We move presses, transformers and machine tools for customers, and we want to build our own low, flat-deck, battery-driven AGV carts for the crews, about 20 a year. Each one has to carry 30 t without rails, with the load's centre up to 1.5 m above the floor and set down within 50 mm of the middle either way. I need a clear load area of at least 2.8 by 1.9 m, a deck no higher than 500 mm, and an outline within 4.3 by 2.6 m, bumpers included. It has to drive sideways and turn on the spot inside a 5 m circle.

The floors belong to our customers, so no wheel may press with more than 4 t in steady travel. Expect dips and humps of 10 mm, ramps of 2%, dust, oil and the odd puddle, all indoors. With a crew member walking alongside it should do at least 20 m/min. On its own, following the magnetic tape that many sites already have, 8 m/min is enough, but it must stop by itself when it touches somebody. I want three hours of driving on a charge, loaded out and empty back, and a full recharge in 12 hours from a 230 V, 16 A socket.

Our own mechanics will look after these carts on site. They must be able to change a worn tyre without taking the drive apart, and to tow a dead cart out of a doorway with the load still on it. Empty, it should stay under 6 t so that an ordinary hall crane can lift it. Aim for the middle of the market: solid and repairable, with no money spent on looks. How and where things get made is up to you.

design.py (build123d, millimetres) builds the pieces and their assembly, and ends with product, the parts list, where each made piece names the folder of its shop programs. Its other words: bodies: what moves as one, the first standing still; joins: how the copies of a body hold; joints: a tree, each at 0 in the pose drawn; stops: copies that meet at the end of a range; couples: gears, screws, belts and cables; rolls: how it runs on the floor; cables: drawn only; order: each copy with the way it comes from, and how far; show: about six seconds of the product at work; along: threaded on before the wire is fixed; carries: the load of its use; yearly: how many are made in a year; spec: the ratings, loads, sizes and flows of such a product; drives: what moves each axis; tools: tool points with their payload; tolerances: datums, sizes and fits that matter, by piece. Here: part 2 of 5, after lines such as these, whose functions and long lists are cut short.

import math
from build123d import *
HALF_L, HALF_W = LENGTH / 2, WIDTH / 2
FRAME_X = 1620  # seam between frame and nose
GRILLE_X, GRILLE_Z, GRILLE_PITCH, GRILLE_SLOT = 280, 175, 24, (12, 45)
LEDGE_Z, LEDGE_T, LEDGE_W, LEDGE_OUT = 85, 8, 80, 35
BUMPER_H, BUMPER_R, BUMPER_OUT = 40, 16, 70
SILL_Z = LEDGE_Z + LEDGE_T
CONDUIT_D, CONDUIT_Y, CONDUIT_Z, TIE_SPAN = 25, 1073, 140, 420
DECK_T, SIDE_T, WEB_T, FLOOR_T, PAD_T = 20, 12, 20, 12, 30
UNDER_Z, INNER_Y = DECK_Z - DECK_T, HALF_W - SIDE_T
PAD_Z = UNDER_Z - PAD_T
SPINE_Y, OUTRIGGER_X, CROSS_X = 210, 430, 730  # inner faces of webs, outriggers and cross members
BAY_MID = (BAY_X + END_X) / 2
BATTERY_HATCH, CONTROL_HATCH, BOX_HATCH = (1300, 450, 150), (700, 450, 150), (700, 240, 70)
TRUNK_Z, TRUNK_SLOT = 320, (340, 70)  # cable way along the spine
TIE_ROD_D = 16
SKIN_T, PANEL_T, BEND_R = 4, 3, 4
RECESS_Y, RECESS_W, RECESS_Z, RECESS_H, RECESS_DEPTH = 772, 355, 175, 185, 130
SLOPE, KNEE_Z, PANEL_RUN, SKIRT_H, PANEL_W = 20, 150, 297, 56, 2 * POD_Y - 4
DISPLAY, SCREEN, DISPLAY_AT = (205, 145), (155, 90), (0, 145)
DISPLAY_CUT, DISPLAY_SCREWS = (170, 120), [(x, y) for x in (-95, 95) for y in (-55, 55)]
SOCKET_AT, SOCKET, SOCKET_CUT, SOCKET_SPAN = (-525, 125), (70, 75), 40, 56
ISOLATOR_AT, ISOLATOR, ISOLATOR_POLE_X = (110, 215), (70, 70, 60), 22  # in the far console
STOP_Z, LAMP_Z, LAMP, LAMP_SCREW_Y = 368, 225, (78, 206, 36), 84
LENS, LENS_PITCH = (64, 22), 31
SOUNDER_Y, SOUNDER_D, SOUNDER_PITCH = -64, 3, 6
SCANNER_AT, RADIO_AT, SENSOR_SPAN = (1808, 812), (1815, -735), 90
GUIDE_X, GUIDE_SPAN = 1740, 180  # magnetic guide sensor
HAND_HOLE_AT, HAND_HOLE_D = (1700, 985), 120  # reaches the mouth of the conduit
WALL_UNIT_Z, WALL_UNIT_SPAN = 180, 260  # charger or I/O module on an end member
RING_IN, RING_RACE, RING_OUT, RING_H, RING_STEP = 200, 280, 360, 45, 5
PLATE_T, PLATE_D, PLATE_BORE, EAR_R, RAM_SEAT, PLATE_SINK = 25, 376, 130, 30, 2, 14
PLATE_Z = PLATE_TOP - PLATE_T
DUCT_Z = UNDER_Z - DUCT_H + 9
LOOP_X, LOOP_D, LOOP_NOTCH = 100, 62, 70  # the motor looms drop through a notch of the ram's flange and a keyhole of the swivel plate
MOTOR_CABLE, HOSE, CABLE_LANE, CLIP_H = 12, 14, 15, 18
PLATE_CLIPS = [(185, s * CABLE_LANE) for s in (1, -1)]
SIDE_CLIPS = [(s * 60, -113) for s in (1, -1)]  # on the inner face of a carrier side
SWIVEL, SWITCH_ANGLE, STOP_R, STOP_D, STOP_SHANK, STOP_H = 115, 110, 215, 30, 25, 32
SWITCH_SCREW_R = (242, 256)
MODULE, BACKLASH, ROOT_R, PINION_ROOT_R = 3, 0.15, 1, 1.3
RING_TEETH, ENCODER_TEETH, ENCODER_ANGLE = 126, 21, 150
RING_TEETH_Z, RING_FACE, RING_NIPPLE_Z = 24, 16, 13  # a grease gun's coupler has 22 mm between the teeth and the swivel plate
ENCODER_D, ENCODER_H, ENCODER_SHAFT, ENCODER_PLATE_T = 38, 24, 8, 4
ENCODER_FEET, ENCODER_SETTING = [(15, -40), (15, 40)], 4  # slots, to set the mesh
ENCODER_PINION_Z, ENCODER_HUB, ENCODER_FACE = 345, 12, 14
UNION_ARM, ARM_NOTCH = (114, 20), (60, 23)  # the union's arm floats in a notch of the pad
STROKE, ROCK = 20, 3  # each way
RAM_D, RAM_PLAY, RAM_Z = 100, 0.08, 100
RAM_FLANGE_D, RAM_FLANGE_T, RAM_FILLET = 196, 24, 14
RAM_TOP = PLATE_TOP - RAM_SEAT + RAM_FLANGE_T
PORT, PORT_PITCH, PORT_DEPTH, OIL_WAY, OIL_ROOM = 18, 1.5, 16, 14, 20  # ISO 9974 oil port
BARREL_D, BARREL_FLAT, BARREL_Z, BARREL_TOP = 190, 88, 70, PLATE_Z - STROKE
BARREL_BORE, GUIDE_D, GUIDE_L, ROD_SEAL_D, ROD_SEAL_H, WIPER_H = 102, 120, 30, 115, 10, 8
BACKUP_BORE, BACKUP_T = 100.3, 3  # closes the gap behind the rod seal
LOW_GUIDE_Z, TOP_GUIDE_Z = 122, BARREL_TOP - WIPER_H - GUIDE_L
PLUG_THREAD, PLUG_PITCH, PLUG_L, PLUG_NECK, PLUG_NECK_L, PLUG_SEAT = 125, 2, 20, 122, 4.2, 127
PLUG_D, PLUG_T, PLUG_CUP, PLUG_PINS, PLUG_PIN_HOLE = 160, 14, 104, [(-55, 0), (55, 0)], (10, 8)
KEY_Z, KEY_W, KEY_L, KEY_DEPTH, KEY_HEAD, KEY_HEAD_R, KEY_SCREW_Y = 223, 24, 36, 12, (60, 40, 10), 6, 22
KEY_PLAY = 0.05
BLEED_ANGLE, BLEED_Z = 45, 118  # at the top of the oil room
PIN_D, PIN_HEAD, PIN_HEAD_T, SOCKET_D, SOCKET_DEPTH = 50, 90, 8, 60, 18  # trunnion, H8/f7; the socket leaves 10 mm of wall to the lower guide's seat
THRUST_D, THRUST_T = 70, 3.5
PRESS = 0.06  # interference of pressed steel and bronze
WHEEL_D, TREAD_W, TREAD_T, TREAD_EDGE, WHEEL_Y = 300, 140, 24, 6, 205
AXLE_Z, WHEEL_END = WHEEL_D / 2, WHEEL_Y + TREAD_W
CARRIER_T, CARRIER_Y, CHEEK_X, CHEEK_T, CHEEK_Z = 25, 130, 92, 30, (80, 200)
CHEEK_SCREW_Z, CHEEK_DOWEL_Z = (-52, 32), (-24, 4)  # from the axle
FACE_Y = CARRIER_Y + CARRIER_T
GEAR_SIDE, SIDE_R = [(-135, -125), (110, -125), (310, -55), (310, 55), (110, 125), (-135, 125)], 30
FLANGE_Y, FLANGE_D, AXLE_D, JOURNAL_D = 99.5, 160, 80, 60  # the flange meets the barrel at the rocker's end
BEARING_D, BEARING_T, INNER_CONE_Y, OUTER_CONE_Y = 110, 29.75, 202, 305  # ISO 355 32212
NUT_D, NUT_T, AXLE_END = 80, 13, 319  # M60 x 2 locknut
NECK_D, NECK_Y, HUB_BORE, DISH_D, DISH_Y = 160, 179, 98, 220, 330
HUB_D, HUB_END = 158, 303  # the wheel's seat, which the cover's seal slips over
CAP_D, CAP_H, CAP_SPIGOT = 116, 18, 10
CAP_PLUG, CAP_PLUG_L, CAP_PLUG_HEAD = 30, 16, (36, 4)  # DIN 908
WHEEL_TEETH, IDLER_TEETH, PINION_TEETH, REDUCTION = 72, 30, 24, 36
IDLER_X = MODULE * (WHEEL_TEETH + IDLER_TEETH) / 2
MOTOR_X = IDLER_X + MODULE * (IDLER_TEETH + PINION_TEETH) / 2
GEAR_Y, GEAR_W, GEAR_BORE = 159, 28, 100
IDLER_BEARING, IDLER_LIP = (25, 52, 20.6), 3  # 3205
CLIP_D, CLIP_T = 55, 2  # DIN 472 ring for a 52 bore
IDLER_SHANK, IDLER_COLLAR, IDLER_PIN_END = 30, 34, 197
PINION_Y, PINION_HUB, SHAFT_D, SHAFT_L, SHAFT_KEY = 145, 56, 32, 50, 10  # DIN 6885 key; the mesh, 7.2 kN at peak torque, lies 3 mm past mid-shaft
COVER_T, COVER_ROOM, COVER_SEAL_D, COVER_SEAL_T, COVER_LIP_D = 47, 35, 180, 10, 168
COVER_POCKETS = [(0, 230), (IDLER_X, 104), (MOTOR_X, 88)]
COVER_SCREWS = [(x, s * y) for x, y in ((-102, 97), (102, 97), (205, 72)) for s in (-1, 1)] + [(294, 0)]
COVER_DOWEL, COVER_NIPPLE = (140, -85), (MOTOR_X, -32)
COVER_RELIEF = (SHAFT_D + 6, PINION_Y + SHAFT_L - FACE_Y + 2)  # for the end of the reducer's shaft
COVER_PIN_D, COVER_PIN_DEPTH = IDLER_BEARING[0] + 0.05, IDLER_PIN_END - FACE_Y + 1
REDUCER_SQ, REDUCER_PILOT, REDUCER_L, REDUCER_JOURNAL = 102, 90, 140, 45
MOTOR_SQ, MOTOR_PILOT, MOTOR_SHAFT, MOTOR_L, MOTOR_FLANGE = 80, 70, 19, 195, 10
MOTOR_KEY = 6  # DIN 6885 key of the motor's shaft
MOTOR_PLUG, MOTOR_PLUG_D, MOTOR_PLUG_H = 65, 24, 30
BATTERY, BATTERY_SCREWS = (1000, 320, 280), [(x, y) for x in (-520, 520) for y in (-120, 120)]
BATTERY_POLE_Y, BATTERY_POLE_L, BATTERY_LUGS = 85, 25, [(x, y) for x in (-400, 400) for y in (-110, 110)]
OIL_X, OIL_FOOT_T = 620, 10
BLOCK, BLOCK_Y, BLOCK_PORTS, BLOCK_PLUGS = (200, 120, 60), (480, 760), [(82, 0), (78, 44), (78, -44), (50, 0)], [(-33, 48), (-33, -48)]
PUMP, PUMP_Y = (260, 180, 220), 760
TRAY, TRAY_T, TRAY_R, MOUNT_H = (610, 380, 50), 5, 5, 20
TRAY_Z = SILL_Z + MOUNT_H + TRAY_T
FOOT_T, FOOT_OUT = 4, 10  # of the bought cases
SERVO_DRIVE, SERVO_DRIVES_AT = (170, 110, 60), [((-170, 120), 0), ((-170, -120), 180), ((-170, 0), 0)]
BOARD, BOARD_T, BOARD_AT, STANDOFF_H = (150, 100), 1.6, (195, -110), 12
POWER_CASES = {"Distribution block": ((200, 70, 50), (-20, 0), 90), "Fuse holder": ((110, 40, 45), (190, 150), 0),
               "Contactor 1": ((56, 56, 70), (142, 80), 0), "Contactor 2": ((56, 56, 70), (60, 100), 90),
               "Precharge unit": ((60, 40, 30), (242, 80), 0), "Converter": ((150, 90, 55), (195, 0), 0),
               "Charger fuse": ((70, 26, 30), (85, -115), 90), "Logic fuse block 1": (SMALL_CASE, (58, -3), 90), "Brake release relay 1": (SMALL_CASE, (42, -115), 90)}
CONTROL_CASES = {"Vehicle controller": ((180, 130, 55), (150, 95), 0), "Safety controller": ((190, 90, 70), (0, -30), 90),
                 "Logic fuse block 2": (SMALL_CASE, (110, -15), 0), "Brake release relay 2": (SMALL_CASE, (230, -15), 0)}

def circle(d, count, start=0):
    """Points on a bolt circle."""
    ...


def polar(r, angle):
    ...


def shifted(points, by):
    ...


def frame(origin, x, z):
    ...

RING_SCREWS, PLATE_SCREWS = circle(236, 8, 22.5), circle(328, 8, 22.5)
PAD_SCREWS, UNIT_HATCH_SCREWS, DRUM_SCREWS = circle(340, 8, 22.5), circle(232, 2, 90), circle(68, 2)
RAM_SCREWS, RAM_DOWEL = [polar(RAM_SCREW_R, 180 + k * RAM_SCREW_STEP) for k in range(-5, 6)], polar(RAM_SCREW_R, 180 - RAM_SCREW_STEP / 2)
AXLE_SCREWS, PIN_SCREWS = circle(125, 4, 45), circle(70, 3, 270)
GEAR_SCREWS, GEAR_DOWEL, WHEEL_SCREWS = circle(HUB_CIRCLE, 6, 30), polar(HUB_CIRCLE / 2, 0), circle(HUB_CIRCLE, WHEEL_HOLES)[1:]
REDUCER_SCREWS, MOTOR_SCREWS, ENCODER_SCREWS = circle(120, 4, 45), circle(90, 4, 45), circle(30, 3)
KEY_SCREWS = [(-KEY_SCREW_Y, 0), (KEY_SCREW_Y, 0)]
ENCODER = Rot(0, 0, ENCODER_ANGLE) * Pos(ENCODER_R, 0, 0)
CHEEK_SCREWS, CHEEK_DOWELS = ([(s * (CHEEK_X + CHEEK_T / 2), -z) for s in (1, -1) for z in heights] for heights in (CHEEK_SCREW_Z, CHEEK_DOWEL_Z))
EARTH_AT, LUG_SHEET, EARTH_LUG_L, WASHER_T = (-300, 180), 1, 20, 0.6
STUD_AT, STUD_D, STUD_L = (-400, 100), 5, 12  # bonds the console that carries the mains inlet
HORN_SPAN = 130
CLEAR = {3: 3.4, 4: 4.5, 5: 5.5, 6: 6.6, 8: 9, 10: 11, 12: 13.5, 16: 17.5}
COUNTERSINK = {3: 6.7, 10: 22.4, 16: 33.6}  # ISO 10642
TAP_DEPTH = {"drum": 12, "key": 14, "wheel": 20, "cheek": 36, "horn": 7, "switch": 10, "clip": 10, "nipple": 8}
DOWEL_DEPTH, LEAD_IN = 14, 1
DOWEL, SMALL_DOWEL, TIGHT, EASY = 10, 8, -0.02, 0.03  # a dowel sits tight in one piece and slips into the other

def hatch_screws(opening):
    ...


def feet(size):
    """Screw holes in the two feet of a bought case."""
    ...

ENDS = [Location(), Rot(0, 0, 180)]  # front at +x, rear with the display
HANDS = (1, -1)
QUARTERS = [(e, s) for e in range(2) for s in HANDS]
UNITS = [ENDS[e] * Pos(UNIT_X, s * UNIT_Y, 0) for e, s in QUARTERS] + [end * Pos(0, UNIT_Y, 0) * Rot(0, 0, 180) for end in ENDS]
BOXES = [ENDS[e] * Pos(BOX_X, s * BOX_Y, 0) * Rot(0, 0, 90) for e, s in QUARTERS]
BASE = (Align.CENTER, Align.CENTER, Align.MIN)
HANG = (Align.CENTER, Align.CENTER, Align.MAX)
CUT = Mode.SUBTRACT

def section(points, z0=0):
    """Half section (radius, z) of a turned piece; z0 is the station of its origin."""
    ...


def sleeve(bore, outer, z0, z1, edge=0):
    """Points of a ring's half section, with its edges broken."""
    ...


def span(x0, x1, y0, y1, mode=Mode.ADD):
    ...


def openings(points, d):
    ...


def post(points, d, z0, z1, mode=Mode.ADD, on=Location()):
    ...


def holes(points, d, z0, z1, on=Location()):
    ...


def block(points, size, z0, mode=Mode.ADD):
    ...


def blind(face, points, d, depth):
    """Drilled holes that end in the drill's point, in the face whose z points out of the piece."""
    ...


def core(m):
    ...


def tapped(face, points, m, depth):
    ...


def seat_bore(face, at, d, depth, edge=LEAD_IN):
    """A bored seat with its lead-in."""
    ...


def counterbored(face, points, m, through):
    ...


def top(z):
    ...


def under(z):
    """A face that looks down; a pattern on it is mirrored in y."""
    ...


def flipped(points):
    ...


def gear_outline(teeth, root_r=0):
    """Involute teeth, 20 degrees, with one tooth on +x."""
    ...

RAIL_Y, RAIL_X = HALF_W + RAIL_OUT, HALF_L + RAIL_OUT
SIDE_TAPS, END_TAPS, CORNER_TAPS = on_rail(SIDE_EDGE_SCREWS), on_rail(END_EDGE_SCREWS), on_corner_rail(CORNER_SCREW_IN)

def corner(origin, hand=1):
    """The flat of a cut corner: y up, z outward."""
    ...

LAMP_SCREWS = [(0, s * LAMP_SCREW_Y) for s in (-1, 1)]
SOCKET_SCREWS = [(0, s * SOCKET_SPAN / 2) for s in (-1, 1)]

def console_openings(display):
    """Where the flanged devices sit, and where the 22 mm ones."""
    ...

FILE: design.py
STOP_SHANK_L = PLATE_T - 2
STOP_PROFILE = [(0, -STOP_SHANK_L), (STOP_SHANK / 2 - 0.5, -STOP_SHANK_L), ((STOP_SHANK + PRESS) / 2, 2 - STOP_SHANK_L), ((STOP_SHANK + PRESS) / 2, 0),
                (STOP_D / 2, 0), (STOP_D / 2, STOP_H - 1), (STOP_D / 2 - 1, STOP_H), (0, STOP_H)]


def make_stop_pin():
    with BuildPart() as p:
        revolve(section(STOP_PROFILE), Axis.Z)
    return p.part


def make_encoder_plate():
    with BuildPart() as p:
        with BuildSketch():
            with Locations((3, 0)):
                RectangleRounded(50, 100, 6)
            openings([(0, 0)], 20.2)
            openings(ENCODER_SCREWS, CLEAR[3])
            with Locations(*ENCODER_FEET):
                SlotCenterToCenter(ENCODER_SETTING, CLEAR[6], mode=CUT)
        extrude(amount=ENCODER_PLATE_T)
    return p.part


ENCODER_HUB_D = 28


def make_encoder_pinion():
    with BuildPart() as p:
        Cylinder(ENCODER_HUB_D / 2, ENCODER_HUB, align=BASE)
        extrude(top(ENCODER_HUB) * gear_outline(ENCODER_TEETH), amount=ENCODER_FACE, dir=(0, 0, 1))
        holes([(0, 0)], ENCODER_SHAFT, 0, ENCODER_HUB + ENCODER_FACE)
        holes([(0, ENCODER_HUB / 2)], 4, 0, ENCODER_HUB_D, Plane.YZ.location)
    return p.part


RAM_R, RAM_L = (RAM_D - RAM_PLAY) / 2, RAM_TOP - RAM_Z
RAM_FLANGE_R, RAM_SHANK_L = RAM_FLANGE_D / 2 - 0.05, RAM_L - RAM_FLANGE_T
RAM_SHANK = [(RAM_R - 2, 0), (RAM_R, 6), (RAM_R, RAM_SHANK_L)]
RAM_RIM = [(RAM_FLANGE_R - 0.3, RAM_SHANK_L), (RAM_FLANGE_R, RAM_SHANK_L + 0.3), (RAM_FLANGE_R, RAM_L - 1), (RAM_FLANGE_R - 1, RAM_L)]
NOTCH_EDGE = 4  # broken for the looms
RAM_SLOT = (KEY_L + 2 * STROKE + 1, KEY_W + KEY_PLAY)
RAM_SLOT_Z = KEY_Z + 0.5 - RAM_Z


def radial(side, x, z):
    """A face of a round piece that looks along +x or -x, with y up."""
    return frame((side * x, 0, z), (0, side, 0), (side, 0, 0))


def make_ram():
    """Hangs through the swivel plate by its flange. The two slots take the barrel's keys, which take the free swivel along and end the outward stroke."""
    with BuildPart() as p:
        revolve(section([(OIL_WAY / 2, 0), *RAM_SHANK, *RAM_RIM, (OIL_WAY / 2, RAM_L)]), Axis.Z)
        fillet(p.edges().filter_by(GeomType.CIRCLE).sort_by_distance((0, RAM_R, RAM_SHANK_L))[0], RAM_FILLET)
        seat_bore(top(RAM_L), (LOOP_X, 0), LOOP_NOTCH, RAM_FLANGE_T + 1, NOTCH_EDGE)
        with BuildSketch(*[Plane(radial(s, RAM_D / 2, RAM_SLOT_Z)) for s in (1, -1)]):
            SlotOverall(*RAM_SLOT, rotation=90)
        extrude(amount=-KEY_DEPTH, mode=CUT)
        blind(under(0), [(0, 0)], OIL_ROOM, RAM_L / 2)
        tapped(top(RAM_L), [(0, 0)], PORT, PORT_DEPTH)
        holes(RAM_SCREWS, 12, RAM_SHANK_L, RAM_L)
        tapped(top(RAM_L), DRUM_SCREWS, 6, TAP_DEPTH["drum"])
        holes([RAM_DOWEL], DOWEL + EASY, RAM_SHANK_L, RAM_L)
    return p.part


BARREL_L = BARREL_TOP - BARREL_Z
SEAL_Z = LOW_GUIDE_Z + GUIDE_L
BACKUP_Z = SEAL_Z + ROD_SEAL_H
RELIEF_Z = BARREL_Z + PLUG_L + 2
BARREL_LOW_BORE = [(PLUG_SEAT / 2 + 1, BARREL_Z), (PLUG_SEAT / 2, BARREL_Z + 1), (PLUG_SEAT / 2, BARREL_Z + PLUG_NECK_L), (PLUG_THREAD / 2, BARREL_Z + PLUG_NECK_L),
                   (PLUG_THREAD / 2, RELIEF_Z), (PLUG_SEAT / 2, RELIEF_Z), (PLUG_SEAT / 2, RELIEF_Z + 6), (GUIDE_D / 2 + 1, RELIEF_Z + 6), (GUIDE_D / 2, RELIEF_Z + 8),
                   (GUIDE_D / 2, SEAL_Z), (ROD_SEAL_D / 2, SEAL_Z), (ROD_SEAL_D / 2, BACKUP_Z + BACKUP_T), (BARREL_BORE / 2, BACKUP_Z + BACKUP_T)]
BARREL_TOP_BORE = [(GUIDE_D / 2 + 1, BARREL_TOP), (GUIDE_D / 2, BARREL_TOP - 1), (GUIDE_D / 2, TOP_GUIDE_Z), (BARREL_BORE / 2, TOP_GUIDE_Z)]
BARREL_SKIN = [(BARREL_D / 2 - 2, BARREL_TOP), (BARREL_D / 2, BARREL_TOP - 2), (BARREL_D / 2, BARREL_Z + 2), (BARREL_D / 2 - 2, BARREL_Z)]
BLEED = Rot(0, 0, BLEED_ANGLE) * radial(1, BARREL_D / 2, BLEED_Z - BARREL_Z)


def make_barrel():
    with BuildPart() as p:
        revolve(section(BARREL_LOW_BORE + BARREL_TOP_BORE[::-1] + BARREL_SKIN, BARREL_Z), Axis.Z)
        Box(2 * BARREL_FLAT, BARREL_D + 2, BARREL_L, align=BASE, mode=Mode.INTERSECT)
        keys = [radial(s, BARREL_FLAT, KEY_Z - BARREL_Z) for s in (1, -1)]
        with BuildSketch(*map(Plane, keys)):
            SlotOverall(KEY_L, KEY_W, rotation=90)
        extrude(amount=-BARREL_FLAT / 2, mode=CUT)
        for s, key in zip((1, -1), keys):
            tapped(key, KEY_SCREWS, 8, TAP_DEPTH["key"])
            seat_bore(radial(s, BARREL_FLAT, AXLE_Z - BARREL_Z), (0, 0), SOCKET_D, SOCKET_DEPTH)
        holes([(0, 0)], core(8), RAM_D / 2 - BARREL_D / 2, 0, BLEED)
        holes([(0, 0)], 8, -TAP_DEPTH["key"], 0, BLEED)
    return p.part


GUIDE_PROFILE = sleeve(RAM_D + 0.2, GUIDE_D + 1.5 * PRESS, 0, GUIDE_L, 1)  # the bore closes by the interference when pressed in
BACKUP_PROFILE = sleeve(BACKUP_BORE, ROD_SEAL_D - 0.1, 0, BACKUP_T)


def make_guide_bush():
    with BuildPart() as p:
        revolve(section(GUIDE_PROFILE), Axis.Z)
    return p.part


def make_backup_ring():
    with BuildPart() as p:
        revolve(section(BACKUP_PROFILE), Axis.Z)
    return p.part


PLUG_CUP_Z = 6
PLUG_PROFILE = [(0, -PLUG_T), (PLUG_D / 2 - 2, -PLUG_T), (PLUG_D / 2, 2 - PLUG_T), (PLUG_D / 2, 0), (PLUG_NECK / 2, 0), (PLUG_NECK / 2, PLUG_NECK_L),
                (PLUG_THREAD / 2, PLUG_NECK_L), (PLUG_THREAD / 2, PLUG_L - 1.5), (PLUG_THREAD / 2 - 1.5, PLUG_L), (PLUG_CUP / 2, PLUG_L), (PLUG_CUP / 2, PLUG_CUP_Z), (0, PLUG_CUP_Z)]


def make_barrel_plug():
    """M125 x 2, with the O-ring on its neck and two holes for a pin spanner."""
    with BuildPart() as p:
        revolve(section(PLUG_PROFILE), Axis.Z)
        blind(under(-PLUG_T), PLUG_PINS, *PLUG_PIN_HOLE)
    return p.part


KEY_REACH = BARREL_FLAT - RAM_D / 2 + KEY_DEPTH - 0.5
KEY_SHANK = (KEY_L - KEY_PLAY, KEY_W - KEY_PLAY)


def grease_way(face_z, end_z):
    """From a nipple in the head to the nose"""
    holes([(0, 0)], core(8), end_z, face_z)
    holes([(0, 0)], 8, face_z - TAP_DEPTH["nipple"], face_z)


def make_key():
    with BuildPart() as p:
        with BuildSketch():
            RectangleRounded(*KEY_HEAD[:2], KEY_HEAD_R)
            openings(KEY_SCREWS, CLEAR[8])
        extrude(amount=KEY_HEAD[2])
        with BuildSketch():
            SlotOverall(*KEY_SHANK, rotation=90)
        extrude(amount=-KEY_REACH)
        grease_way(KEY_HEAD[2], -KEY_REACH)
    return p.part


BUSH_L, BUSH_R, BUSH_BORE = SOCKET_DEPTH - 1, (SOCKET_D + PRESS) / 2, PIN_D + 2 * PRESS
BUSH_PROFILE = [(BUSH_BORE / 2, -BUSH_L), (BUSH_R - 0.6, -BUSH_L), (BUSH_R, 1.5 - BUSH_L), (BUSH_R, 0), (THRUST_D / 2, 0), (THRUST_D / 2, THRUST_T), (BUSH_BORE / 2 + 1, THRUST_T), (BUSH_BORE / 2, THRUST_T - 1)]


def make_trunnion_bush():
    with BuildPart() as p:
        revolve(section(BUSH_PROFILE), Axis.Z)
    return p.part


PIN_L, PIN_R = CHEEK_X + CHEEK_T - BARREL_FLAT + BUSH_L, PIN_D / 2 - 0.02
PIN_PROFILE = [(0, -PIN_L), (PIN_R - 1, -PIN_L), (PIN_R, 1 - PIN_L), (PIN_R, 0), (PIN_HEAD / 2, 0), (PIN_HEAD / 2, PIN_HEAD_T - 1), (PIN_HEAD / 2 - 1, PIN_HEAD_T), (0, PIN_HEAD_T)]


def make_trunnion_pin():
    with BuildPart() as p:
        revolve(section(PIN_PROFILE), Axis.Z)
        holes(PIN_SCREWS, CLEAR[8], 0, PIN_HEAD_T)
        grease_way(PIN_HEAD_T, -PIN_L)
    return p.part


# ---- Carrier and wheels. Pieces on the axle have z outward along it.
CHEEK_ENDS = [frame((s * CARRIER_Y, 0, CHEEK_T / 2), (0, 1, 0), (s, 0, 0)) for s in HANDS]


def cheek_outline():
    with BuildSketch() as s:
        span(-CARRIER_Y, CARRIER_Y, CHEEK_Z[0] - AXLE_Z, CHEEK_Z[1] - AXLE_Z)
    return s.sketch


def make_cheek():
    """Screwed and dowelled between the two carrier sides."""
    with BuildPart() as p:
        extrude(cheek_outline(), amount=CHEEK_T)
        holes(PIN_SCREWS, 8, 0, CHEEK_T)
        seat_bore(top(CHEEK_T), (0, 0), PIN_D, CHEEK_T)
        for end in CHEEK_ENDS:
            tapped(end, [(z, 0) for z in CHEEK_SCREW_Z], 16, TAP_DEPTH["cheek"])
            blind(end, [(z, 0) for z in CHEEK_DOWEL_Z], DOWEL + TIGHT, DOWEL_DEPTH + 1)
    return p.part


def gear_side_outline():
    with BuildSketch() as s:
        Polygon(*GEAR_SIDE, align=None)
        fillet(s.vertices(), SIDE_R)
    return s.sketch


GEAR_SEATS = {"axle seat": ((0, 0), AXLE_D), "idler seat": ((IDLER_X, 0), IDLER_SHANK), "reducer seat": ((MOTOR_X, 0), REDUCER_PILOT)}


def make_gear_side():
    with BuildPart() as p:
        extrude(gear_side_outline(), amount=CARRIER_T)
        for centre, d in GEAR_SEATS.values():
            seat_bore(top(CARRIER_T), centre, d, CARRIER_T)
        holes([COVER_DOWEL], SMALL_DOWEL + TIGHT, 0, CARRIER_T)
        holes(CHEEK_DOWELS, DOWEL + EASY, 0, CARRIER_T)
        holes(COVER_SCREWS, 8, 0, CARRIER_T)
        counterbored(top(CARRIER_T), AXLE_SCREWS + CHEEK_SCREWS, 16, CARRIER_T)
        counterbored(top(CARRIER_T), shifted(REDUCER_SCREWS, (MOTOR_X, 0)), 8, CARRIER_T)
        tapped(under(0), flipped(SIDE_CLIPS), 6, TAP_DEPTH["clip"])
    return p.part


AXLE_R, JOURNAL_R = AXLE_D / 2 - 0.02, JOURNAL_D / 2 - 0.01
THREAD_Y = OUTER_CONE_Y - 1
AXLE_PROFILE = [(0, FLANGE_Y), (FLANGE_D / 2, FLANGE_Y), (FLANGE_D / 2, CARRIER_Y), (AXLE_R, CARRIER_Y), (AXLE_R, INNER_CONE_Y - 3), (AXLE_R - 1.5, INNER_CONE_Y),
                (JOURNAL_R, INNER_CONE_Y), (JOURNAL_R, THREAD_Y - 4), (JOURNAL_R - 1.5, THREAD_Y - 4), (JOURNAL_R - 1.5, THREAD_Y), (JOURNAL_R, THREAD_Y),
                (JOURNAL_R, AXLE_END - 1.5), (JOURNAL_R - 1.5, AXLE_END), (0, AXLE_END)]


def make_stub_axle():
    with BuildPart() as p:
        revolve(section(AXLE_PROFILE, FLANGE_Y), Axis.Z)
        holes(AXLE_SCREWS, 16, 0, CARRIER_Y - FLANGE_Y)
    return p.part


RIM_R, CUP_SEAT_R = WHEEL_D / 2 - TREAD_T, BEARING_D / 2 - 0.025  # P7 seats: the cups turn under the load
NECK_R, HUB_R = NECK_D / 2 - 0.05, HUB_D / 2 - 0.04
HUB_SKIN = [(NECK_D / 2 - 1.5, NECK_Y), (NECK_R, NECK_Y + 3), (NECK_R, WHEEL_Y - 4), (HUB_R, WHEEL_Y - 1), (HUB_R, HUB_END - 3), (HUB_R - 1.5, HUB_END)]
HUB_OUTER_BORE = [(BEARING_D / 2 + 1, HUB_END), (CUP_SEAT_R, HUB_END - 1), (CUP_SEAT_R, OUTER_CONE_Y - BEARING_T), (HUB_BORE / 2, OUTER_CONE_Y - BEARING_T)]
HUB_INNER_BORE = [(BEARING_D / 2 + 1, NECK_Y), (CUP_SEAT_R, NECK_Y + 1), (CUP_SEAT_R, INNER_CONE_Y + BEARING_T), (HUB_BORE / 2, INNER_CONE_Y + BEARING_T)]
HUB_FACES = [(under(0), GEAR_SCREWS), (top(HUB_END - NECK_Y), WHEEL_SCREWS)]


def make_wheel_hub():
    """Runs on the bearings; the gear is screwed to one face and the wheel to the other."""
    with BuildPart() as p:
        revolve(section(HUB_SKIN + HUB_OUTER_BORE + HUB_INNER_BORE[::-1], NECK_Y), Axis.Z)
        for face, screws in HUB_FACES:
            tapped(face, screws, 10, TAP_DEPTH["wheel"])
            blind(face, [GEAR_DOWEL], DOWEL + TIGHT, DOWEL_DEPTH + 1)
    return p.part


WHEEL_DISH = [(DISH_D / 2 + 5, WHEEL_END), (DISH_D / 2 - 5, DISH_Y), (BEARING_D / 2 + 1, DISH_Y), (CUP_SEAT_R, DISH_Y - 1), (CUP_SEAT_R, HUB_END)]
WHEEL_SEAT = [(HUB_D / 2 + 1, WHEEL_Y), (HUB_D / 2, WHEEL_Y + 1), (HUB_D / 2, HUB_END)]


def make_wheel():
    """Comes off its hub for a new tread, and leaves gears and bearings as they are set."""
    with BuildPart() as p:
        revolve(section([(RIM_R, WHEEL_Y), (RIM_R, WHEEL_END)] + WHEEL_DISH + WHEEL_SEAT[::-1], WHEEL_Y), Axis.Z)
        holes(WHEEL_SCREWS, CLEAR[10], HUB_END - WHEEL_Y, TREAD_W)
        holes([GEAR_DOWEL], DOWEL + EASY, HUB_END - WHEEL_Y, TREAD_W)
    return p.part


def make_tread():
    """Cast on the blasted and primed rim, in a mould whose mandrel centres the wheel by its hub seat."""
    with BuildPart() as p:
        revolve(section([(RIM_R, 0), (WHEEL_D / 2 - 5, 1), (WHEEL_D / 2, TREAD_EDGE), (WHEEL_D / 2, TREAD_W - TREAD_EDGE), (WHEEL_D / 2 - 5, TREAD_W - 1), (RIM_R, TREAD_W)]), Axis.Z)
    return p.part


CAP_R, CAP_ROOM, CAP_ROOM_Z = CUP_SEAT_R + 0.75 * PRESS, 96, 4
CAP_SKIN = [(CAP_R - 0.6, -CAP_SPIGOT), (CAP_R, 1.5 - CAP_SPIGOT), (CAP_R, 0), (CAP_D / 2, 0), (CAP_D / 2, CAP_H - 4), (CAP_D / 2 - 4, CAP_H)]


def make_hub_cap():
    with BuildPart() as p:
        revolve(section(CAP_SKIN + [(CAP_PLUG / 2, CAP_H), (CAP_PLUG / 2, CAP_ROOM_Z), (CAP_ROOM / 2, CAP_ROOM_Z), (CAP_ROOM / 2, -CAP_SPIGOT)]), Axis.Z)
    return p.part


def make_wheel_gear():
    seat = NECK_Y - GEAR_Y
    with BuildPart() as p:
        extrude(gear_outline(WHEEL_TEETH, ROOT_R), amount=GEAR_W, dir=(0, 0, 1))
        holes([(0, 0)], GEAR_BORE, 0, seat)
        holes([(0, 0)], NECK_D, seat, GEAR_W)
        holes([GEAR_DOWEL], DOWEL + EASY, 0, seat)
        counterbored(under(0), GEAR_SCREWS, 10, seat)
    return p.part


CLIP_Z = IDLER_LIP + IDLER_BEARING[2]
IDLER_R = IDLER_BEARING[1] / 2 - 0.005  # K6
IDLER_BORE = [(IDLER_R + 0.5, GEAR_W), (IDLER_R, GEAR_W - 0.5), (IDLER_R, CLIP_Z + CLIP_T + 0.15), (CLIP_D / 2, CLIP_Z + CLIP_T + 0.15), (CLIP_D / 2, CLIP_Z), (IDLER_R, CLIP_Z),
              (IDLER_R, IDLER_LIP), (IDLER_R - 3, IDLER_LIP), (IDLER_R - 3, 0)]


def make_idler():
    with BuildPart() as p:
        extrude(gear_outline(IDLER_TEETH, ROOT_R), amount=GEAR_W, dir=(0, 0, 1))
        revolve(section(IDLER_BORE + [(0, 0), (0, GEAR_W)]), Axis.Z, mode=CUT)
    return p.part


IDLER_SEAT_Y = GEAR_Y + IDLER_LIP
SHANK_R, SPINDLE_R = (IDLER_SHANK + PRESS) / 2, IDLER_BEARING[0] / 2 - 0.01
IDLER_PIN_PROFILE = [(0, CARRIER_Y + 1), (SHANK_R - 0.6, CARRIER_Y + 1), (SHANK_R, CARRIER_Y + 3), (SHANK_R, FACE_Y), (IDLER_COLLAR / 2, FACE_Y), (IDLER_COLLAR / 2, IDLER_SEAT_Y),
                     (SPINDLE_R, IDLER_SEAT_Y), (SPINDLE_R, IDLER_PIN_END - 1), (SPINDLE_R - 1, IDLER_PIN_END), (0, IDLER_PIN_END)]


def make_idler_pin():
    with BuildPart() as p:
        revolve(section(IDLER_PIN_PROFILE, FACE_Y), Axis.Z)
    return p.part


SPACER_PROFILE = sleeve(IDLER_BEARING[0] + 0.3, IDLER_COLLAR, 0, FACE_Y + COVER_ROOM - GEAR_Y - CLIP_Z - 0.2)


def make_idler_spacer():
    with BuildPart() as p:
        revolve(section(SPACER_PROFILE), Axis.Z)
    return p.part


PINION_HUB_L, KEYWAY_TO = GEAR_Y - PINION_Y, SHAFT_D / 2 + 3.3


def make_pinion():
    """Keyed on the reducer's shaft; a set screw bears on the key."""
    with BuildPart() as p:
        Cylinder(PINION_HUB / 2, PINION_HUB_L, align=BASE)
        extrude(top(PINION_HUB_L) * gear_outline(PINION_TEETH, PINION_ROOT_R), amount=GEAR_W, dir=(0, 0, 1))
        seat_bore(under(0), (0, 0), SHAFT_D, PINION_HUB_L + GEAR_W)
        block([(KEYWAY_TO / 2, 0)], (KEYWAY_TO, SHAFT_KEY, PINION_HUB_L + GEAR_W), 0, CUT)
        holes([(0, PINION_HUB_L / 2)], 6, 0, PINION_HUB, Plane.YZ.location)
    return p.part


def make_gear_cover():
    """Holds the grease; sealed to the carrier with flange sealant, located by the idler pin and a dowel."""
    with BuildPart() as p:
        extrude(gear_side_outline(), amount=COVER_T)
        for x, d in COVER_POCKETS:
            holes([(x, 0)], d, 0, COVER_ROOM)
        holes([(0, 0)], COVER_SEAL_D, 0, COVER_ROOM + COVER_SEAL_T)
        holes([(0, 0)], COVER_LIP_D, 0, COVER_T)
        holes([(IDLER_X, 0)], COVER_PIN_D, 0, COVER_PIN_DEPTH)
        holes([(MOTOR_X, 0)], COVER_RELIEF[0], 0, COVER_RELIEF[1])
        counterbored(top(COVER_T), COVER_SCREWS, 8, COVER_T)
        holes([COVER_NIPPLE], 8, 0, COVER_T)
        blind(under(0), flipped([COVER_DOWEL]), SMALL_DOWEL + EASY, DOWEL_DEPTH)
    return p.part


# ---- Bought parts of the wheel units
HEADS = {3: (5.5, 2.5), 4: (7, 3), 5: (8.5, 4), 6: (10, 5), 8: (13, 6), 10: (16, 8), 12: (18, 10), 16: (24, 14)}  # ISO 4762: head, key


def key_socket(across, z, depth):
    with BuildSketch(Plane.XY.offset(z - depth)) as s:
        RegularPolygon(across / 2, 6, major_radius=False)
    extrude(s.sketch, amount=depth, mode=CUT)


def cap_screw(m, length):
    with BuildPart() as p:
        Cylinder(m / 2, length, align=HANG)
        Cylinder(HEADS[m][0] / 2, m, align=BASE)
        key_socket(HEADS[m][1], m, 0.55 * m)
    return p.part


def make_console_screw():
    with BuildPart() as p:
        revolve(section([(0, -12), (4, -12), (4, 0), (7, 0), (7, 0.7), (6.3, 1.8), (2.9, 4.4), (0, 4.4)]), Axis.Z)
        key_socket(5, 4.4, 2.6)
    return p.part


def countersunk_screw(m, length):
    head = COUNTERSINK[m] / 2
    with BuildPart() as p:
        revolve(section([(0, -length), (m / 2, -length), (m / 2, m / 2 - head), (head, 0), (0, 0)]), Axis.Z)
        key_socket(0.6 * m, 0, 0.4 * m)
    return p.part


def set_screw(m, length):
    with BuildPart() as p:
        Cylinder(m / 2, length, align=HANG)
        key_socket(m / 2, 0, m / 2)
    return p.part


def dowel(d, length):
    with BuildPart() as p:
        Cylinder(d / 2, length, align=BASE)
        chamfer(p.edges().filter_by(GeomType.CIRCLE), d / 10)
    return p.part


def ring(bore, outer, height):
    with BuildPart() as p:
        revolve(section(sleeve(bore, outer, 0, height)), Axis.Z)
    return p.part


def lip_seal(shaft, outer, height, squeeze=0.3):
    """The lip is drawn into its shaft; the open side looks up."""
    a, b = shaft / 2, outer / 2
    with BuildPart() as p:
        revolve(section([(a + 1, 0), (b, 0), (b, height), (b - 2, height), (b - 2, 2.5), (a + 3, 2.5), (a + 2.5, height - 1), (a + 0.5, height - 1),
                         (a - squeeze, height - 2), (a - squeeze, height - 4)]), Axis.Z)
    return p.part


NIPPLE_THREAD_L, CLIP_STUD_L = 5.5, 8


def grease_nipple(angled):
    """DIN 71412 form A, or form C with its head along +y."""
    head = Plane((0, 4.5, 7), z_dir=(0, 1, 0)).location if angled else top(3)
    with BuildPart() as p:
        Cylinder(4, NIPPLE_THREAD_L, align=HANG)
        with BuildSketch():
            Rectangle(9, 9) if angled else RegularPolygon(4.5, 6, major_radius=False)
        extrude(amount=12 if angled else 3)
        post([(0, 0)], 5, 0, 3, on=head)
        with Locations(head * top(3)):
            Cone(3.25, 2, 3.5, align=BASE)
    return p.part


def make_cable_clip():
    """Screwed into a face by its stud; the cable runs along x."""
    eye = Plane.YZ.location
    with BuildPart() as p:
        Cylinder(3, CLIP_STUD_L, align=HANG)
        Cylinder(5, CLIP_H - MOTOR_CABLE / 2, align=BASE)
        post([(0, CLIP_H)], MOTOR_CABLE + 5, -6, 6, on=eye)
        holes([(0, CLIP_H)], MOTOR_CABLE, -6, 6, eye)
    return p.part


def make_plug_ring():
    with BuildPart() as p:
        Torus(PLUG_NECK / 2 + 1.5, 1.5)
    return p.part


def make_ring_inner():
    """The bought ring's balls, raceways and seals, which hold the two races together, are left out"""
    with BuildPart() as p:
        revolve(section(sleeve(RING_IN, RING_RACE - 0.1, RING_STEP, RING_STEP + RING_H)), Axis.Z)
        counterbored(under(RING_STEP), RING_SCREWS, 16, RING_H)
    return p.part


RING_NIPPLE = radial(-1, RING_OUT / 2, RING_NIPPLE_Z)


def make_ring_outer():
    """The grease port looks out between the wheels: at a side slot when a corner unit is swivelled across, at the hand hole in a middle unit."""
    with BuildPart() as p:
        Cylinder(RING_OUT / 2 - 0.05, RING_H, align=BASE)
        extrude(top(RING_TEETH_Z) * gear_outline(RING_TEETH), amount=RING_FACE, dir=(0, 0, 1))
        holes([(0, 0)], RING_RACE, 0, RING_H)
        holes(PLATE_SCREWS, 16, 0, 32)
        holes([(0, 0)], 8, -TAP_DEPTH["nipple"], 0, RING_NIPPLE)
    return p.part


UNION_Z, UNION_TOP, UNION_D, UNION_STEM, UNION_COLLAR, TAIL_ANGLE = 362, UNDER_Z - 2, 40, 20, 26, 15


def make_union_body():
    """With the hose tail and the arm that keeps it from turning; heights as in the cart."""
    with BuildPart() as p:
        post([(0, 0)], UNION_D, UNION_Z, UNION_TOP)
        post([(0, DUCT_Z)], 17, -UNION_D, 0, on=Rot(0, 0, TAIL_ANGLE) * Plane.YZ.location)
        block([(UNION_ARM[0] / 2, 0)], (*UNION_ARM, 6), DUCT_Z - 3)
        holes([(0, 0)], UNION_STEM + 0.1, UNION_Z, UNION_TOP)
        holes([(0, 0)], UNION_COLLAR + 0.1, UNION_TOP - 8, UNION_TOP)
    return p.part


def make_union_stem():
    """Screwed into the ram from above, by its key socket. The bought union's oil way is left out"""
    with BuildPart() as p:
        post([(0, 0)], PORT, RAM_TOP - 12, RAM_TOP)
        post([(0, 0)], UNION_COLLAR, RAM_TOP, UNION_Z - 0.1)
        post([(0, 0)], UNION_STEM, UNION_Z - 0.1, UNION_TOP)
        post([(0, 0)], UNION_COLLAR, UNION_TOP - 7.9, UNION_TOP)
        key_socket(12, UNION_TOP, 7)
    return p.part

def make_encoder_body():
    with BuildPart() as p:
        Cylinder(ENCODER_D / 2, ENCODER_H, align=BASE)
        Cylinder(10, 3, align=HANG)
        post([(0, ENCODER_H / 2)], 10, 0, ENCODER_D / 2 + 8, on=Plane.YZ.location)
        holes([(0, 0)], ENCODER_SHAFT + 0.05, -3, 10)
        holes(ENCODER_SCREWS, 3, 0, 6)
    return p.part


def make_encoder_shaft():
    tip = ENCODER_PINION_Z - PAD_Z
    with BuildPart() as p:
        post([(0, 0)], ENCODER_SHAFT - 0.02, tip, 10)
        block([(ENCODER_SHAFT / 2 + 0.5, 0)], (2, ENCODER_SHAFT, ENCODER_HUB), tip, CUT)
    return p.part


SWITCH_R, SWITCH_T = (STOP_R - 12, 264), 10


def make_limit_switch():
    """Looks down on the moving stop pin; x runs outward from the swivel axis."""
    with BuildPart() as p:
        block([(sum(SWITCH_R) / 2, 0)], (SWITCH_R[1] - SWITCH_R[0], 18, SWITCH_T), -SWITCH_T)
        holes([(r, 0) for r in SWITCH_SCREW_R], CLEAR[4], -SWITCH_T, 0)
    return p.part


def make_bearing_cone():
    """With its rollers and cage; the back face lies in z = 0."""
    with BuildPart() as p:
        revolve(section([(JOURNAL_D / 2, 0), (41, 0), (41, 3), (50.96, 5.75), (45.46, 28), (JOURNAL_D / 2, 28)]), Axis.Z)
    return p.part


def make_bearing_cup():
    with BuildPart() as p:
        revolve(section([(51, 5.75), (BEARING_D / 2, 5.75), (BEARING_D / 2, BEARING_T), (45.5, BEARING_T), (45.5, 28)]), Axis.Z)
    return p.part


def make_locknut():
    with BuildPart() as p:
        revolve(section(sleeve(JOURNAL_D, NUT_D, 0, NUT_T)), Axis.Z)
        with PolarLocations(NUT_D / 2, 4):
            Box(6, 7, NUT_T, align=BASE, mode=CUT)
    return p.part


def make_cap_plug():
    with BuildPart() as p:
        Cylinder(CAP_PLUG / 2, CAP_PLUG_L, align=HANG)
        Cylinder(CAP_PLUG_HEAD[0] / 2, CAP_PLUG_HEAD[1], align=BASE)
        key_socket(17, CAP_PLUG_HEAD[1], 9)
    return p.part


def make_idler_clip():
    with BuildPart() as p:
        revolve(section(sleeve(IDLER_BEARING[1] - 6, CLIP_D, 0, CLIP_T)), Axis.Z)
        block([(IDLER_R, 0)], (12, 12, CLIP_T), 0, CUT)
    return p.part


def make_reducer_housing():
    """The output face lies in z = 0."""
    with BuildPart() as p:
        block([(0, 0)], (REDUCER_SQ, REDUCER_SQ, 15), -15)
        block([(0, 0)], (MOTOR_SQ, MOTOR_SQ, 40), -REDUCER_L)
        chamfer(p.edges().filter_by(Axis.Z), 4)
        post([(0, 0)], REDUCER_SQ - 4, 40 - REDUCER_L, -15)
        post([(0, 0)], REDUCER_PILOT - 0.03, 0, 5)
        holes([(0, 0)], REDUCER_JOURNAL + 0.1, -REDUCER_L, 5)
        holes([(0, 0)], MOTOR_PILOT, -REDUCER_L, 5 - REDUCER_L)
        holes(REDUCER_SCREWS, 8, -15, 0)
        holes(MOTOR_SCREWS, 5, -REDUCER_L, 14 - REDUCER_L)
    return p.part


SHAFT_KEY_TO = SHAFT_D / 2 + 3


def make_reducer_output():
    shoulder = PINION_Y - CARRIER_Y
    with BuildPart() as p:
        post([(0, 0)], REDUCER_JOURNAL, -60, shoulder)
        post([(0, 0)], SHAFT_D - 0.02, shoulder, shoulder + SHAFT_L)
        block([(SHAFT_KEY_TO / 2, 0)], (SHAFT_KEY_TO, SHAFT_KEY - 0.02, SHAFT_L - 10), shoulder + 3)
    return p.part


def make_reducer_input():
    with BuildPart() as p:
        post([(0, 0)], REDUCER_JOURNAL, 3 - REDUCER_L, -60.2)
        holes([(0, 0)], MOTOR_SHAFT, -REDUCER_L, 38 - REDUCER_L)
        block([(6.15, 0)], (12.3, MOTOR_KEY, 38), -REDUCER_L, CUT)
    return p.part


def make_motor_case():
    """Stator, then brake and encoder on the tail; the flange face lies in z = 0 and the angled plug stands toward -y."""
    with BuildPart() as p:
        with BuildSketch():
            Rectangle(MOTOR_SQ, MOTOR_SQ)
            with Locations(*[(1.12 * x, 1.12 * y) for x, y in MOTOR_SCREWS]):
                Rectangle(20, 20, mode=CUT)
        extrude(amount=35 - MOTOR_L)
        block([(0, 0)], (MOTOR_SQ, MOTOR_SQ, MOTOR_FLANGE), -MOTOR_FLANGE)
        post([(0, 0)], 70, -MOTOR_L, 35 - MOTOR_L)
        post([(0, 0)], MOTOR_PILOT - 0.03, 0, 3)
        post([(0, -MOTOR_PLUG)], MOTOR_PLUG_D, 0, MOTOR_SQ / 2 + MOTOR_PLUG_H, on=Plane.XZ.location)
        holes([(0, 0)], 25.1, 15 - MOTOR_L, 3)
        holes([(0, 0)], 47, -112, -23)
        holes(MOTOR_SCREWS, CLEAR[5], -MOTOR_FLANGE, 0)
    return p.part


def make_motor_rotor():
    with BuildPart() as p:
        post([(0, 0)], 25, 16 - MOTOR_L, 3)
        post([(0, 0)], 46, -110, -25)
        post([(0, 0)], MOTOR_SHAFT - 0.02, 3, 35)
        block([(6, 0)], (12, MOTOR_KEY - 0.02, 25), 8)
    return p.part


# ---- Bought electrics and hydraulics
def case(size, terminals=(), d=14, high=10):
    """One shape for the bought cases, with a foot at each end and round terminals or plugs on top"""
    with BuildPart() as p:
        Box(*size, align=BASE)
        fillet(p.edges().filter_by(Axis.Z), 4)
        Box(size[0] + 4 * FOOT_OUT, min(size[1] - 8, 40), FOOT_T, align=BASE)
        holes(feet(size), CLEAR[5], 0, FOOT_T)
        if terminals:
            post(terminals, d, size[2], size[2] + high)
    return p.part


TERMINAL_H = 10
DRIVE_PLUGS = [(20 * (k - 2.5), -35) for k in range(6)] + [(30 * (k - 2), 35) for k in range(5)] + [(x, 0) for x in (-10, 10)]
CASE_PLUGS = {"Distribution block": [(24 * k - 84, y) for y in (20, -20) for k in range(8)], "Fuse holder": [(-35, 0), (35, 0)],
              "Charger fuse": [(-22, 0), (22, 0)], **{f"{name} {n}": [(x, y) for y in (-11, 11) for x in (-20, 0, 20)] for name in ("Logic fuse block", "Brake release relay") for n in (1, 2)},
              **dict.fromkeys(("Contactor 1", "Contactor 2"), [(-15, 12), (15, 12), (-12, -14), (12, -14)]), "Precharge unit": [(x, y) for y in (10, -10) for x in (-16, 16)],
              "Converter": [(-45, 25), (-45, 0), (45, -20), (45, 20), (0, 25)], "Vehicle controller": [(24 * k - 72, y) for y in (-40, 40) for k in range(7)],
              "Safety controller": [(20 * k - 80, y) for y in (-25, 25) for k in range(9)] + [(x, 0) for x in (-70, 70)]}
WALL_UNIT, WALL_PLUGS = (WALL_UNIT_SPAN - 2 * FOOT_OUT, 130, 60), [(45 * k - 90, 40) for k in range(5)]


def tray_case(name):
    return case({**POWER_CASES, **CONTROL_CASES}[name][0], CASE_PLUGS[name])


def make_battery():
    with BuildPart() as p:
        Box(*BATTERY, align=BASE)
        fillet(p.edges().filter_by(Axis.Z), 10)
        Box(BATTERY[0] + 80, BATTERY[1] - 40, 6, align=BASE)
        holes(BATTERY_SCREWS, CLEAR[10], 0, 6)
        post([(s * BATTERY_POLE_Y, TRUNK_Z - SILL_Z) for s in (1, -1)], 30, 0, BATTERY[0] / 2 + BATTERY_POLE_L, on=Plane.YZ.location)
        post([(0, TRUNK_Z - SILL_Z)], 20, -BATTERY[0] / 2 - BATTERY_POLE_L, 0, on=Plane.YZ.location)
        block(BATTERY_LUGS, (50, 8, 32), BATTERY[2])
        holes([(x, BATTERY[2] + 14) for x in {x for x, _ in BATTERY_LUGS}], 18, -BATTERY[1] / 2, BATTERY[1] / 2, Plane.XZ.location)
    return p.part


ACCUMULATOR, ACCUMULATORS_AT = (64, 140), [(-67, 0), (1, 0)]
PUMP_BASE, PUMP_TANK, PUMP_PORT, PUMP_PLUGS = 40, 230, (100, -55), [(-100, y) for y in (-60, -30, 0)]
TANK_L, PUMP_MOTOR_AT = 170, (86, 40)  # 5.8 l over the outside; the full stroke under the proof load draws 3.1 l


def oil_foot(size):
    Box(size[0] + 4 * FOOT_OUT, 60, OIL_FOOT_T, align=BASE)
    holes(feet(size), CLEAR[10], 0, OIL_FOOT_T)


def make_accumulator():
    """A unit's valve block with its two vessels, four oil ports and two plugs."""
    with BuildPart() as p:
        post(ACCUMULATORS_AT, ACCUMULATOR[0], BLOCK[2], BLOCK[2] + ACCUMULATOR[1])
        fillet(p.edges().group_by(Axis.Z)[-1], 12)
        Box(*BLOCK, align=BASE)
        oil_foot(BLOCK)
        post(BLOCK_PORTS, 22, BLOCK[2], BLOCK[2] + TERMINAL_H)
        post(BLOCK_PLUGS, 14, BLOCK[2], BLOCK[2] + TERMINAL_H)
    return p.part


def make_power_pack():
    """The motor stands beside the tank on the manifold, which holds the pump."""
    length, width, height = PUMP
    with BuildPart() as p:
        Box(length, width, PUMP_BASE, align=BASE)
        block([((TANK_L - length) / 2, 0)], (TANK_L, width, PUMP_TANK - PUMP_BASE), PUMP_BASE)
        post([PUMP_MOTOR_AT], 78, PUMP_BASE, height)
        post([(-40, 50)], 34, PUMP_TANK, PUMP_TANK + 20)  # filler and breather
        post([PUMP_PORT], 22, PUMP_BASE, PUMP_BASE + TERMINAL_H)
        post(PUMP_PLUGS, 14, PUMP_TANK, PUMP_TANK + TERMINAL_H)
        oil_foot(PUMP)
    return p.part


def make_rubber_mount():
    with BuildPart() as p:
        Cylinder(12.5, MOUNT_H, align=BASE)
        Cylinder(3, 10, align=HANG)
        holes([(0, 0)], 6, MOUNT_H - 9, MOUNT_H)
    return p.part


def lamp_skin():
    with BuildPart() as p:
        with BuildSketch():
            RectangleRounded(*LAMP[:2], 22)
        extrude(amount=LAMP[2])
        fillet(p.edges().group_by(Axis.Z)[-1], 18)
    return p.part


LENS_Z, LENSES_AT = 20, [(0, -5 + k * LENS_PITCH) for k in (1, 0, -1)]


def make_lamp_body():
    skin = lamp_skin()
    with BuildPart() as p:
        add(skin)
        block(LENSES_AT, (*LENS, LAMP[2]), LENS_Z, CUT)
        holes(LAMP_SCREWS, CLEAR[4], 0, LAMP[2])
        holes(LAMP_SCREWS, 9, 15, LAMP[2])
        holes(shifted([(0, 0)] + circle(2 * SOUNDER_PITCH, 6), (0, SOUNDER_Y)), SOUNDER_D, LAMP[2] - 4, LAMP[2])
    return p.part


def make_lamp_lens():
    skin = lamp_skin()
    with BuildPart() as p:
        add(skin)
        block([(0, 0)], (*LENS, LAMP[2]), LENS_Z, Mode.INTERSECT)
    return p.part


STEM_L, NUT_H = 40, 7  # of the 22 mm panel devices


def panel_device(collar, high, knob=None):
    with BuildPart() as p:
        Cylinder(11, STEM_L, align=HANG)
        Cylinder(collar / 2, high, align=BASE)
        if knob:
            block([(0, 0)], knob, high)
    return p.part


def make_stop_head():
    with BuildPart() as p:
        post([(0, 0)], 44, 16, 30)
        fillet(p.edges().group_by(Axis.Z)[-1], 9)
        post([(0, 0)], 28, 4, 16)
    return p.part


def make_panel_nut():
    with BuildPart() as p:
        with BuildSketch():
            RegularPolygon(13.5, 6, major_radius=False)
            openings([(0, 0)], 22)
        extrude(amount=-NUT_H)
    return p.part


DISPLAY_T, DISPLAY_BACK = 9, 32


def make_display_case():
    with BuildPart() as p:
        with BuildSketch():
            RectangleRounded(*DISPLAY, 6)
        extrude(amount=DISPLAY_T)
        Box(DISPLAY_CUT[0] - 2, DISPLAY_CUT[1] - 2, DISPLAY_BACK, align=HANG)
        block([(0, 0)], (*SCREEN, 2), DISPLAY_T - 2, CUT)
        holes(DISPLAY_SCREWS, 4, 0, 7)
    return p.part


def make_display_screen():
    with BuildPart() as p:
        block([(0, 0)], (*SCREEN, 1.5), DISPLAY_T - 2)
    return p.part


def make_flap_socket():
    with BuildPart() as p:
        with BuildSketch():
            RectangleRounded(*SOCKET, 6)
        extrude(amount=9)
        block([(0, 0)], (SOCKET[0] - 14, SOCKET[1] - 18, 7), 9)
        Cylinder(SOCKET_CUT / 2 - 0.5, STEM_L, align=HANG)
        holes(SOCKET_SCREWS, 4, 0, 7)
    return p.part


def make_isolator():
    """Sits behind the panel, with its rotary handle through it."""
    with BuildPart() as p:
        Box(*ISOLATOR, align=HANG)
        fillet(p.edges().filter_by(Axis.Z), 4)
        post([(s * ISOLATOR_POLE_X, 0) for s in (-1, 1)], 14, -ISOLATOR[2] - TERMINAL_H, -ISOLATOR[2])
        Cylinder(SOCKET_CUT / 2 - 0.5, 12, align=BASE)
        block([(0, 0)], (36, 10, 16), 12)
        holes(SOCKET_SCREWS, 4, -7, 0)
    return p.part


def grommet(size, wall, lower_lip=True):
    """Lines a round hole or a slot in a wall that lies between z = 0 and wall."""
    layers = [(6, -2, 0, Mode.ADD)] * lower_lip + [(0, 0, wall, Mode.ADD), (6, wall, wall + 2, Mode.ADD), (-4, -2, wall + 2, CUT)]
    with BuildPart() as p:
        for grow, z0, z1, mode in layers:
            with BuildSketch(Plane.XY.offset(z0)):
                SlotOverall(size[0] + grow, size[1] + grow) if size[0] > size[1] else Circle((size[0] + grow) / 2)
            extrude(amount=z1 - z0, mode=mode)
    return p.part


def make_earth_lug():
    with BuildPart() as p:
        with BuildSketch():
            Circle(5)
            span(-EARTH_LUG_L, 0, -3, 3)
            openings([(0, 0)], 5.3)
        extrude(amount=LUG_SHEET)
        post([(0, 3)], 6, -EARTH_LUG_L, -10, on=Plane.YZ.location)
    return p.part


def make_earth_stud():
    with BuildPart() as p:
        Cylinder(STUD_D / 2, STUD_L, align=BASE)
        chamfer(p.edges().group_by(Axis.Z)[-1], 0.6)
    return p.part


def make_earth_nut():
    with BuildPart() as p:
        with BuildSketch():
            RegularPolygon(4, 6, major_radius=False)
            openings([(0, 0)], STUD_D)
        extrude(amount=4.7)
    return p.part


def make_plate_grommet():
    """Lines the round end of the swivel plate's keyhole."""
    with BuildPart() as p:
        add(grommet((2 * LOOP_X + LOOP_D, LOOP_D), PLATE_T, lower_lip=False))
        block([(LOOP_X + LOOP_D / 2, 0)], (LOOP_D + 10, 2 * LOOP_D, 2 * PLATE_T), 0, Mode.INTERSECT)
    return p.part


def make_blind_grommet():
    with BuildPart() as p:
        add(grommet((HAND_HOLE_D, HAND_HOLE_D), LEDGE_T))
        post([(0, 0)], HAND_HOLE_D, -2, -0.5)
        holes([(0, 0)], 5, -2, 0)
    return p.part


SENSOR_SIZE = (60, SENSOR_SPAN - 2 * FOOT_OUT)


def sensor_base(height):
    Box(*SENSOR_SIZE, height, align=BASE)
    Box(30, SENSOR_SPAN + 16, FOOT_T, align=BASE)
    holes([(0, s * SENSOR_SPAN / 2) for s in (-1, 1)], CLEAR[4], 0, FOOT_T)


def make_scanner():
    with BuildPart() as p:
        sensor_base(24)
        with Locations((0, 0, 24)):
            Cone(26, 29, 28, align=BASE)
        post([(0, 0)], 60, 52, 62)
    return p.part


def make_radio():
    with BuildPart() as p:
        sensor_base(42)
        fillet(p.edges().group_by(Axis.Z)[-1], 8)
    return p.part


HORN_D, HORN_H = 100, 32


def make_horn():
    with BuildPart() as p:
        Cylinder(HORN_D / 2, HORN_H, align=BASE)
        Box(HORN_SPAN + 16, 24, FOOT_T, align=BASE)
        holes([(0, 0)], HORN_D - 10, 0, 8)
        holes([(s * HORN_SPAN / 2, 0) for s in (-1, 1)], CLEAR[4], 0, FOOT_T)
    return p.part


TIE_ROD_DROP = (CONDUIT_D + TIE_ROD_D) / 2


def make_cable_tie():
    """Round the conduit (at the origin) and the rod under it."""
    with BuildPart() as p:
        for grow, mode in ((1.5, Mode.ADD), (0, CUT)):
            big, small = CONDUIT_D / 2 + grow, TIE_ROD_D / 2 + grow
            lean = math.degrees(math.asin((big - small) / TIE_ROD_DROP))
            with BuildSketch():
                Circle(big)
                with Locations((0, -TIE_ROD_DROP)):
                    Circle(small)
                Polygon(polar(big, -lean), polar(big, 180 + lean), *shifted([polar(small, 180 + lean), polar(small, -lean)], (0, -TIE_ROD_DROP)), align=None)
            extrude(amount=4.5, both=True, mode=mode)
    return p.part


GUIDE_SENSOR = (25, GUIDE_SPAN + 20, 40)


def make_guide_sensor():
    with BuildPart() as p:
        Box(*GUIDE_SENSOR, align=HANG)
        holes([(0, s * GUIDE_SPAN / 2) for s in (-1, 1)], CLEAR[5], -GUIDE_SENSOR[2], 0)
        holes([(0, s * GUIDE_SPAN / 2) for s in (-1, 1)], 11, -GUIDE_SENSOR[2], -18)
    return p.part


# ---- Places
OVER = Rot(180, 0, 0)
HALVES = [unit * half for unit in UNITS for half in ENDS]
SIDES = [half * frame((0, 0, AXLE_Z), (1, 0, 0), (0, 1, 0)) for half in HALVES]
MOTOR_Y = CARRIER_Y - REDUCER_L
ENCODER_PINION = ENCODER * Rot(0, 0, 180)
CONSOLES = [end * frame((HALF_L, 0, KNEE_Z), (0, 1, 0), (math.cos(math.radians(SLOPE)), 0, math.sin(math.radians(SLOPE)))) for end in ENDS]
CORNERS = [end * corner((HALF_L, HALF_W), s) for end in ENDS for s in HANDS]
TRAYS = [end * Pos(BAY_MID, 0, TRAY_Z) for end in ENDS]
SERVO_DRIVES = [tray_at * Pos(*at) * Rot(0, 0, turn) for drives in (SERVO_DRIVES_AT[:2], SERVO_DRIVES_AT[2:]) for tray_at in TRAYS for at, turn in drives]
CASES = {name: tray_at * Pos(*at) * Rot(0, 0, turn) for tray_at, cases in zip(TRAYS, (POWER_CASES, CONTROL_CASES)) for name, (_, at, turn) in cases.items()}
BOARDS = [tray_at * Pos(*BOARD_AT, STANDOFF_H - TRAY_T) for tray_at in TRAYS]
HATCHES = {"Battery": (BATTERY_HATCH, [top(UNDER_Z)]), "Control": (CONTROL_HATCH, [end * Pos(BAY_MID, 0, UNDER_Z) for end in ENDS]),
           "Box": (BOX_HATCH, [box * top(UNDER_Z) for box in BOXES]), "Unit": (None, [unit * top(UNDER_Z) for unit in UNITS])}
HATCH_SCREWS = [place * Pos(x, y, DECK_T) for opening, places in HATCHES.values() for place in places for x, y in (hatch_screws(opening) if opening else UNIT_HATCH_SCREWS)]
HATCH_BARS = [place * half * Pos(opening[0] / 2, 0, -WEB_T) for opening, places in (HATCHES["Battery"], HATCHES["Control"]) for place in places for half in ENDS]
BUTTONS = [CONSOLES[e] * Pos(*xy) for e in (1, 0) for xy in console_openings(e)[1]]
LINER_AT = Pos(HALF_L - SKIN_T, 0, RECESS_Z - SKIN_T)
RAILS = [end * Pos(0, RAIL_Y, LEDGE_Z) * OVER for end in ENDS] + [end * Pos(RAIL_X, 0, LEDGE_Z) * Rot(0, 0, -90) * OVER for end in ENDS]
BUMPER_Z = LEDGE_Z - BUMPER_H
CORNER_RAILS = [ENDS[e] * Pos(RAIL_X, s * RAIL_Y, BUMPER_Z) * Rot(0, 0, 45 * s - 45) for e, s in QUARTERS]
EDGE_TAPS = [place * face for places, faces in ((RAILS[:2], SIDE_TAPS), (RAILS[2:], END_TAPS), (CORNER_RAILS, CORNER_TAPS)) for place in places for face in faces]
HORN = frame((GRILLE_X, -INNER_Y, GRILLE_Z), (-1, 0, 0), (0, 1, 0))
CONDUIT_X = (CROSS_X - 10, FRAME_X + 10)


def across(x, y=0, z=0):
    """Stands a plate across the cart, its thickness toward +x."""
    return frame((x, y, z), (0, 1, 0), (1, 0, 0))


def along(y, thickness):
    """Stands a plate along the cart, between y and y + thickness."""
    return frame((0, y + thickness, 0), (1, 0, 0), (0, -1, 0))


def at(places, points, z, turn=Location()):
    return [place * Pos(x, y, z) * turn for place in places for x, y in points]


def on(places, *xyz):
    return [place * Pos(*xyz) for place in places]


def cable_clips(unit, side):
    return at([unit], PLATE_CLIPS, PLATE_Z, OVER) + at([side], SIDE_CLIPS, CARRIER_Y, OVER)
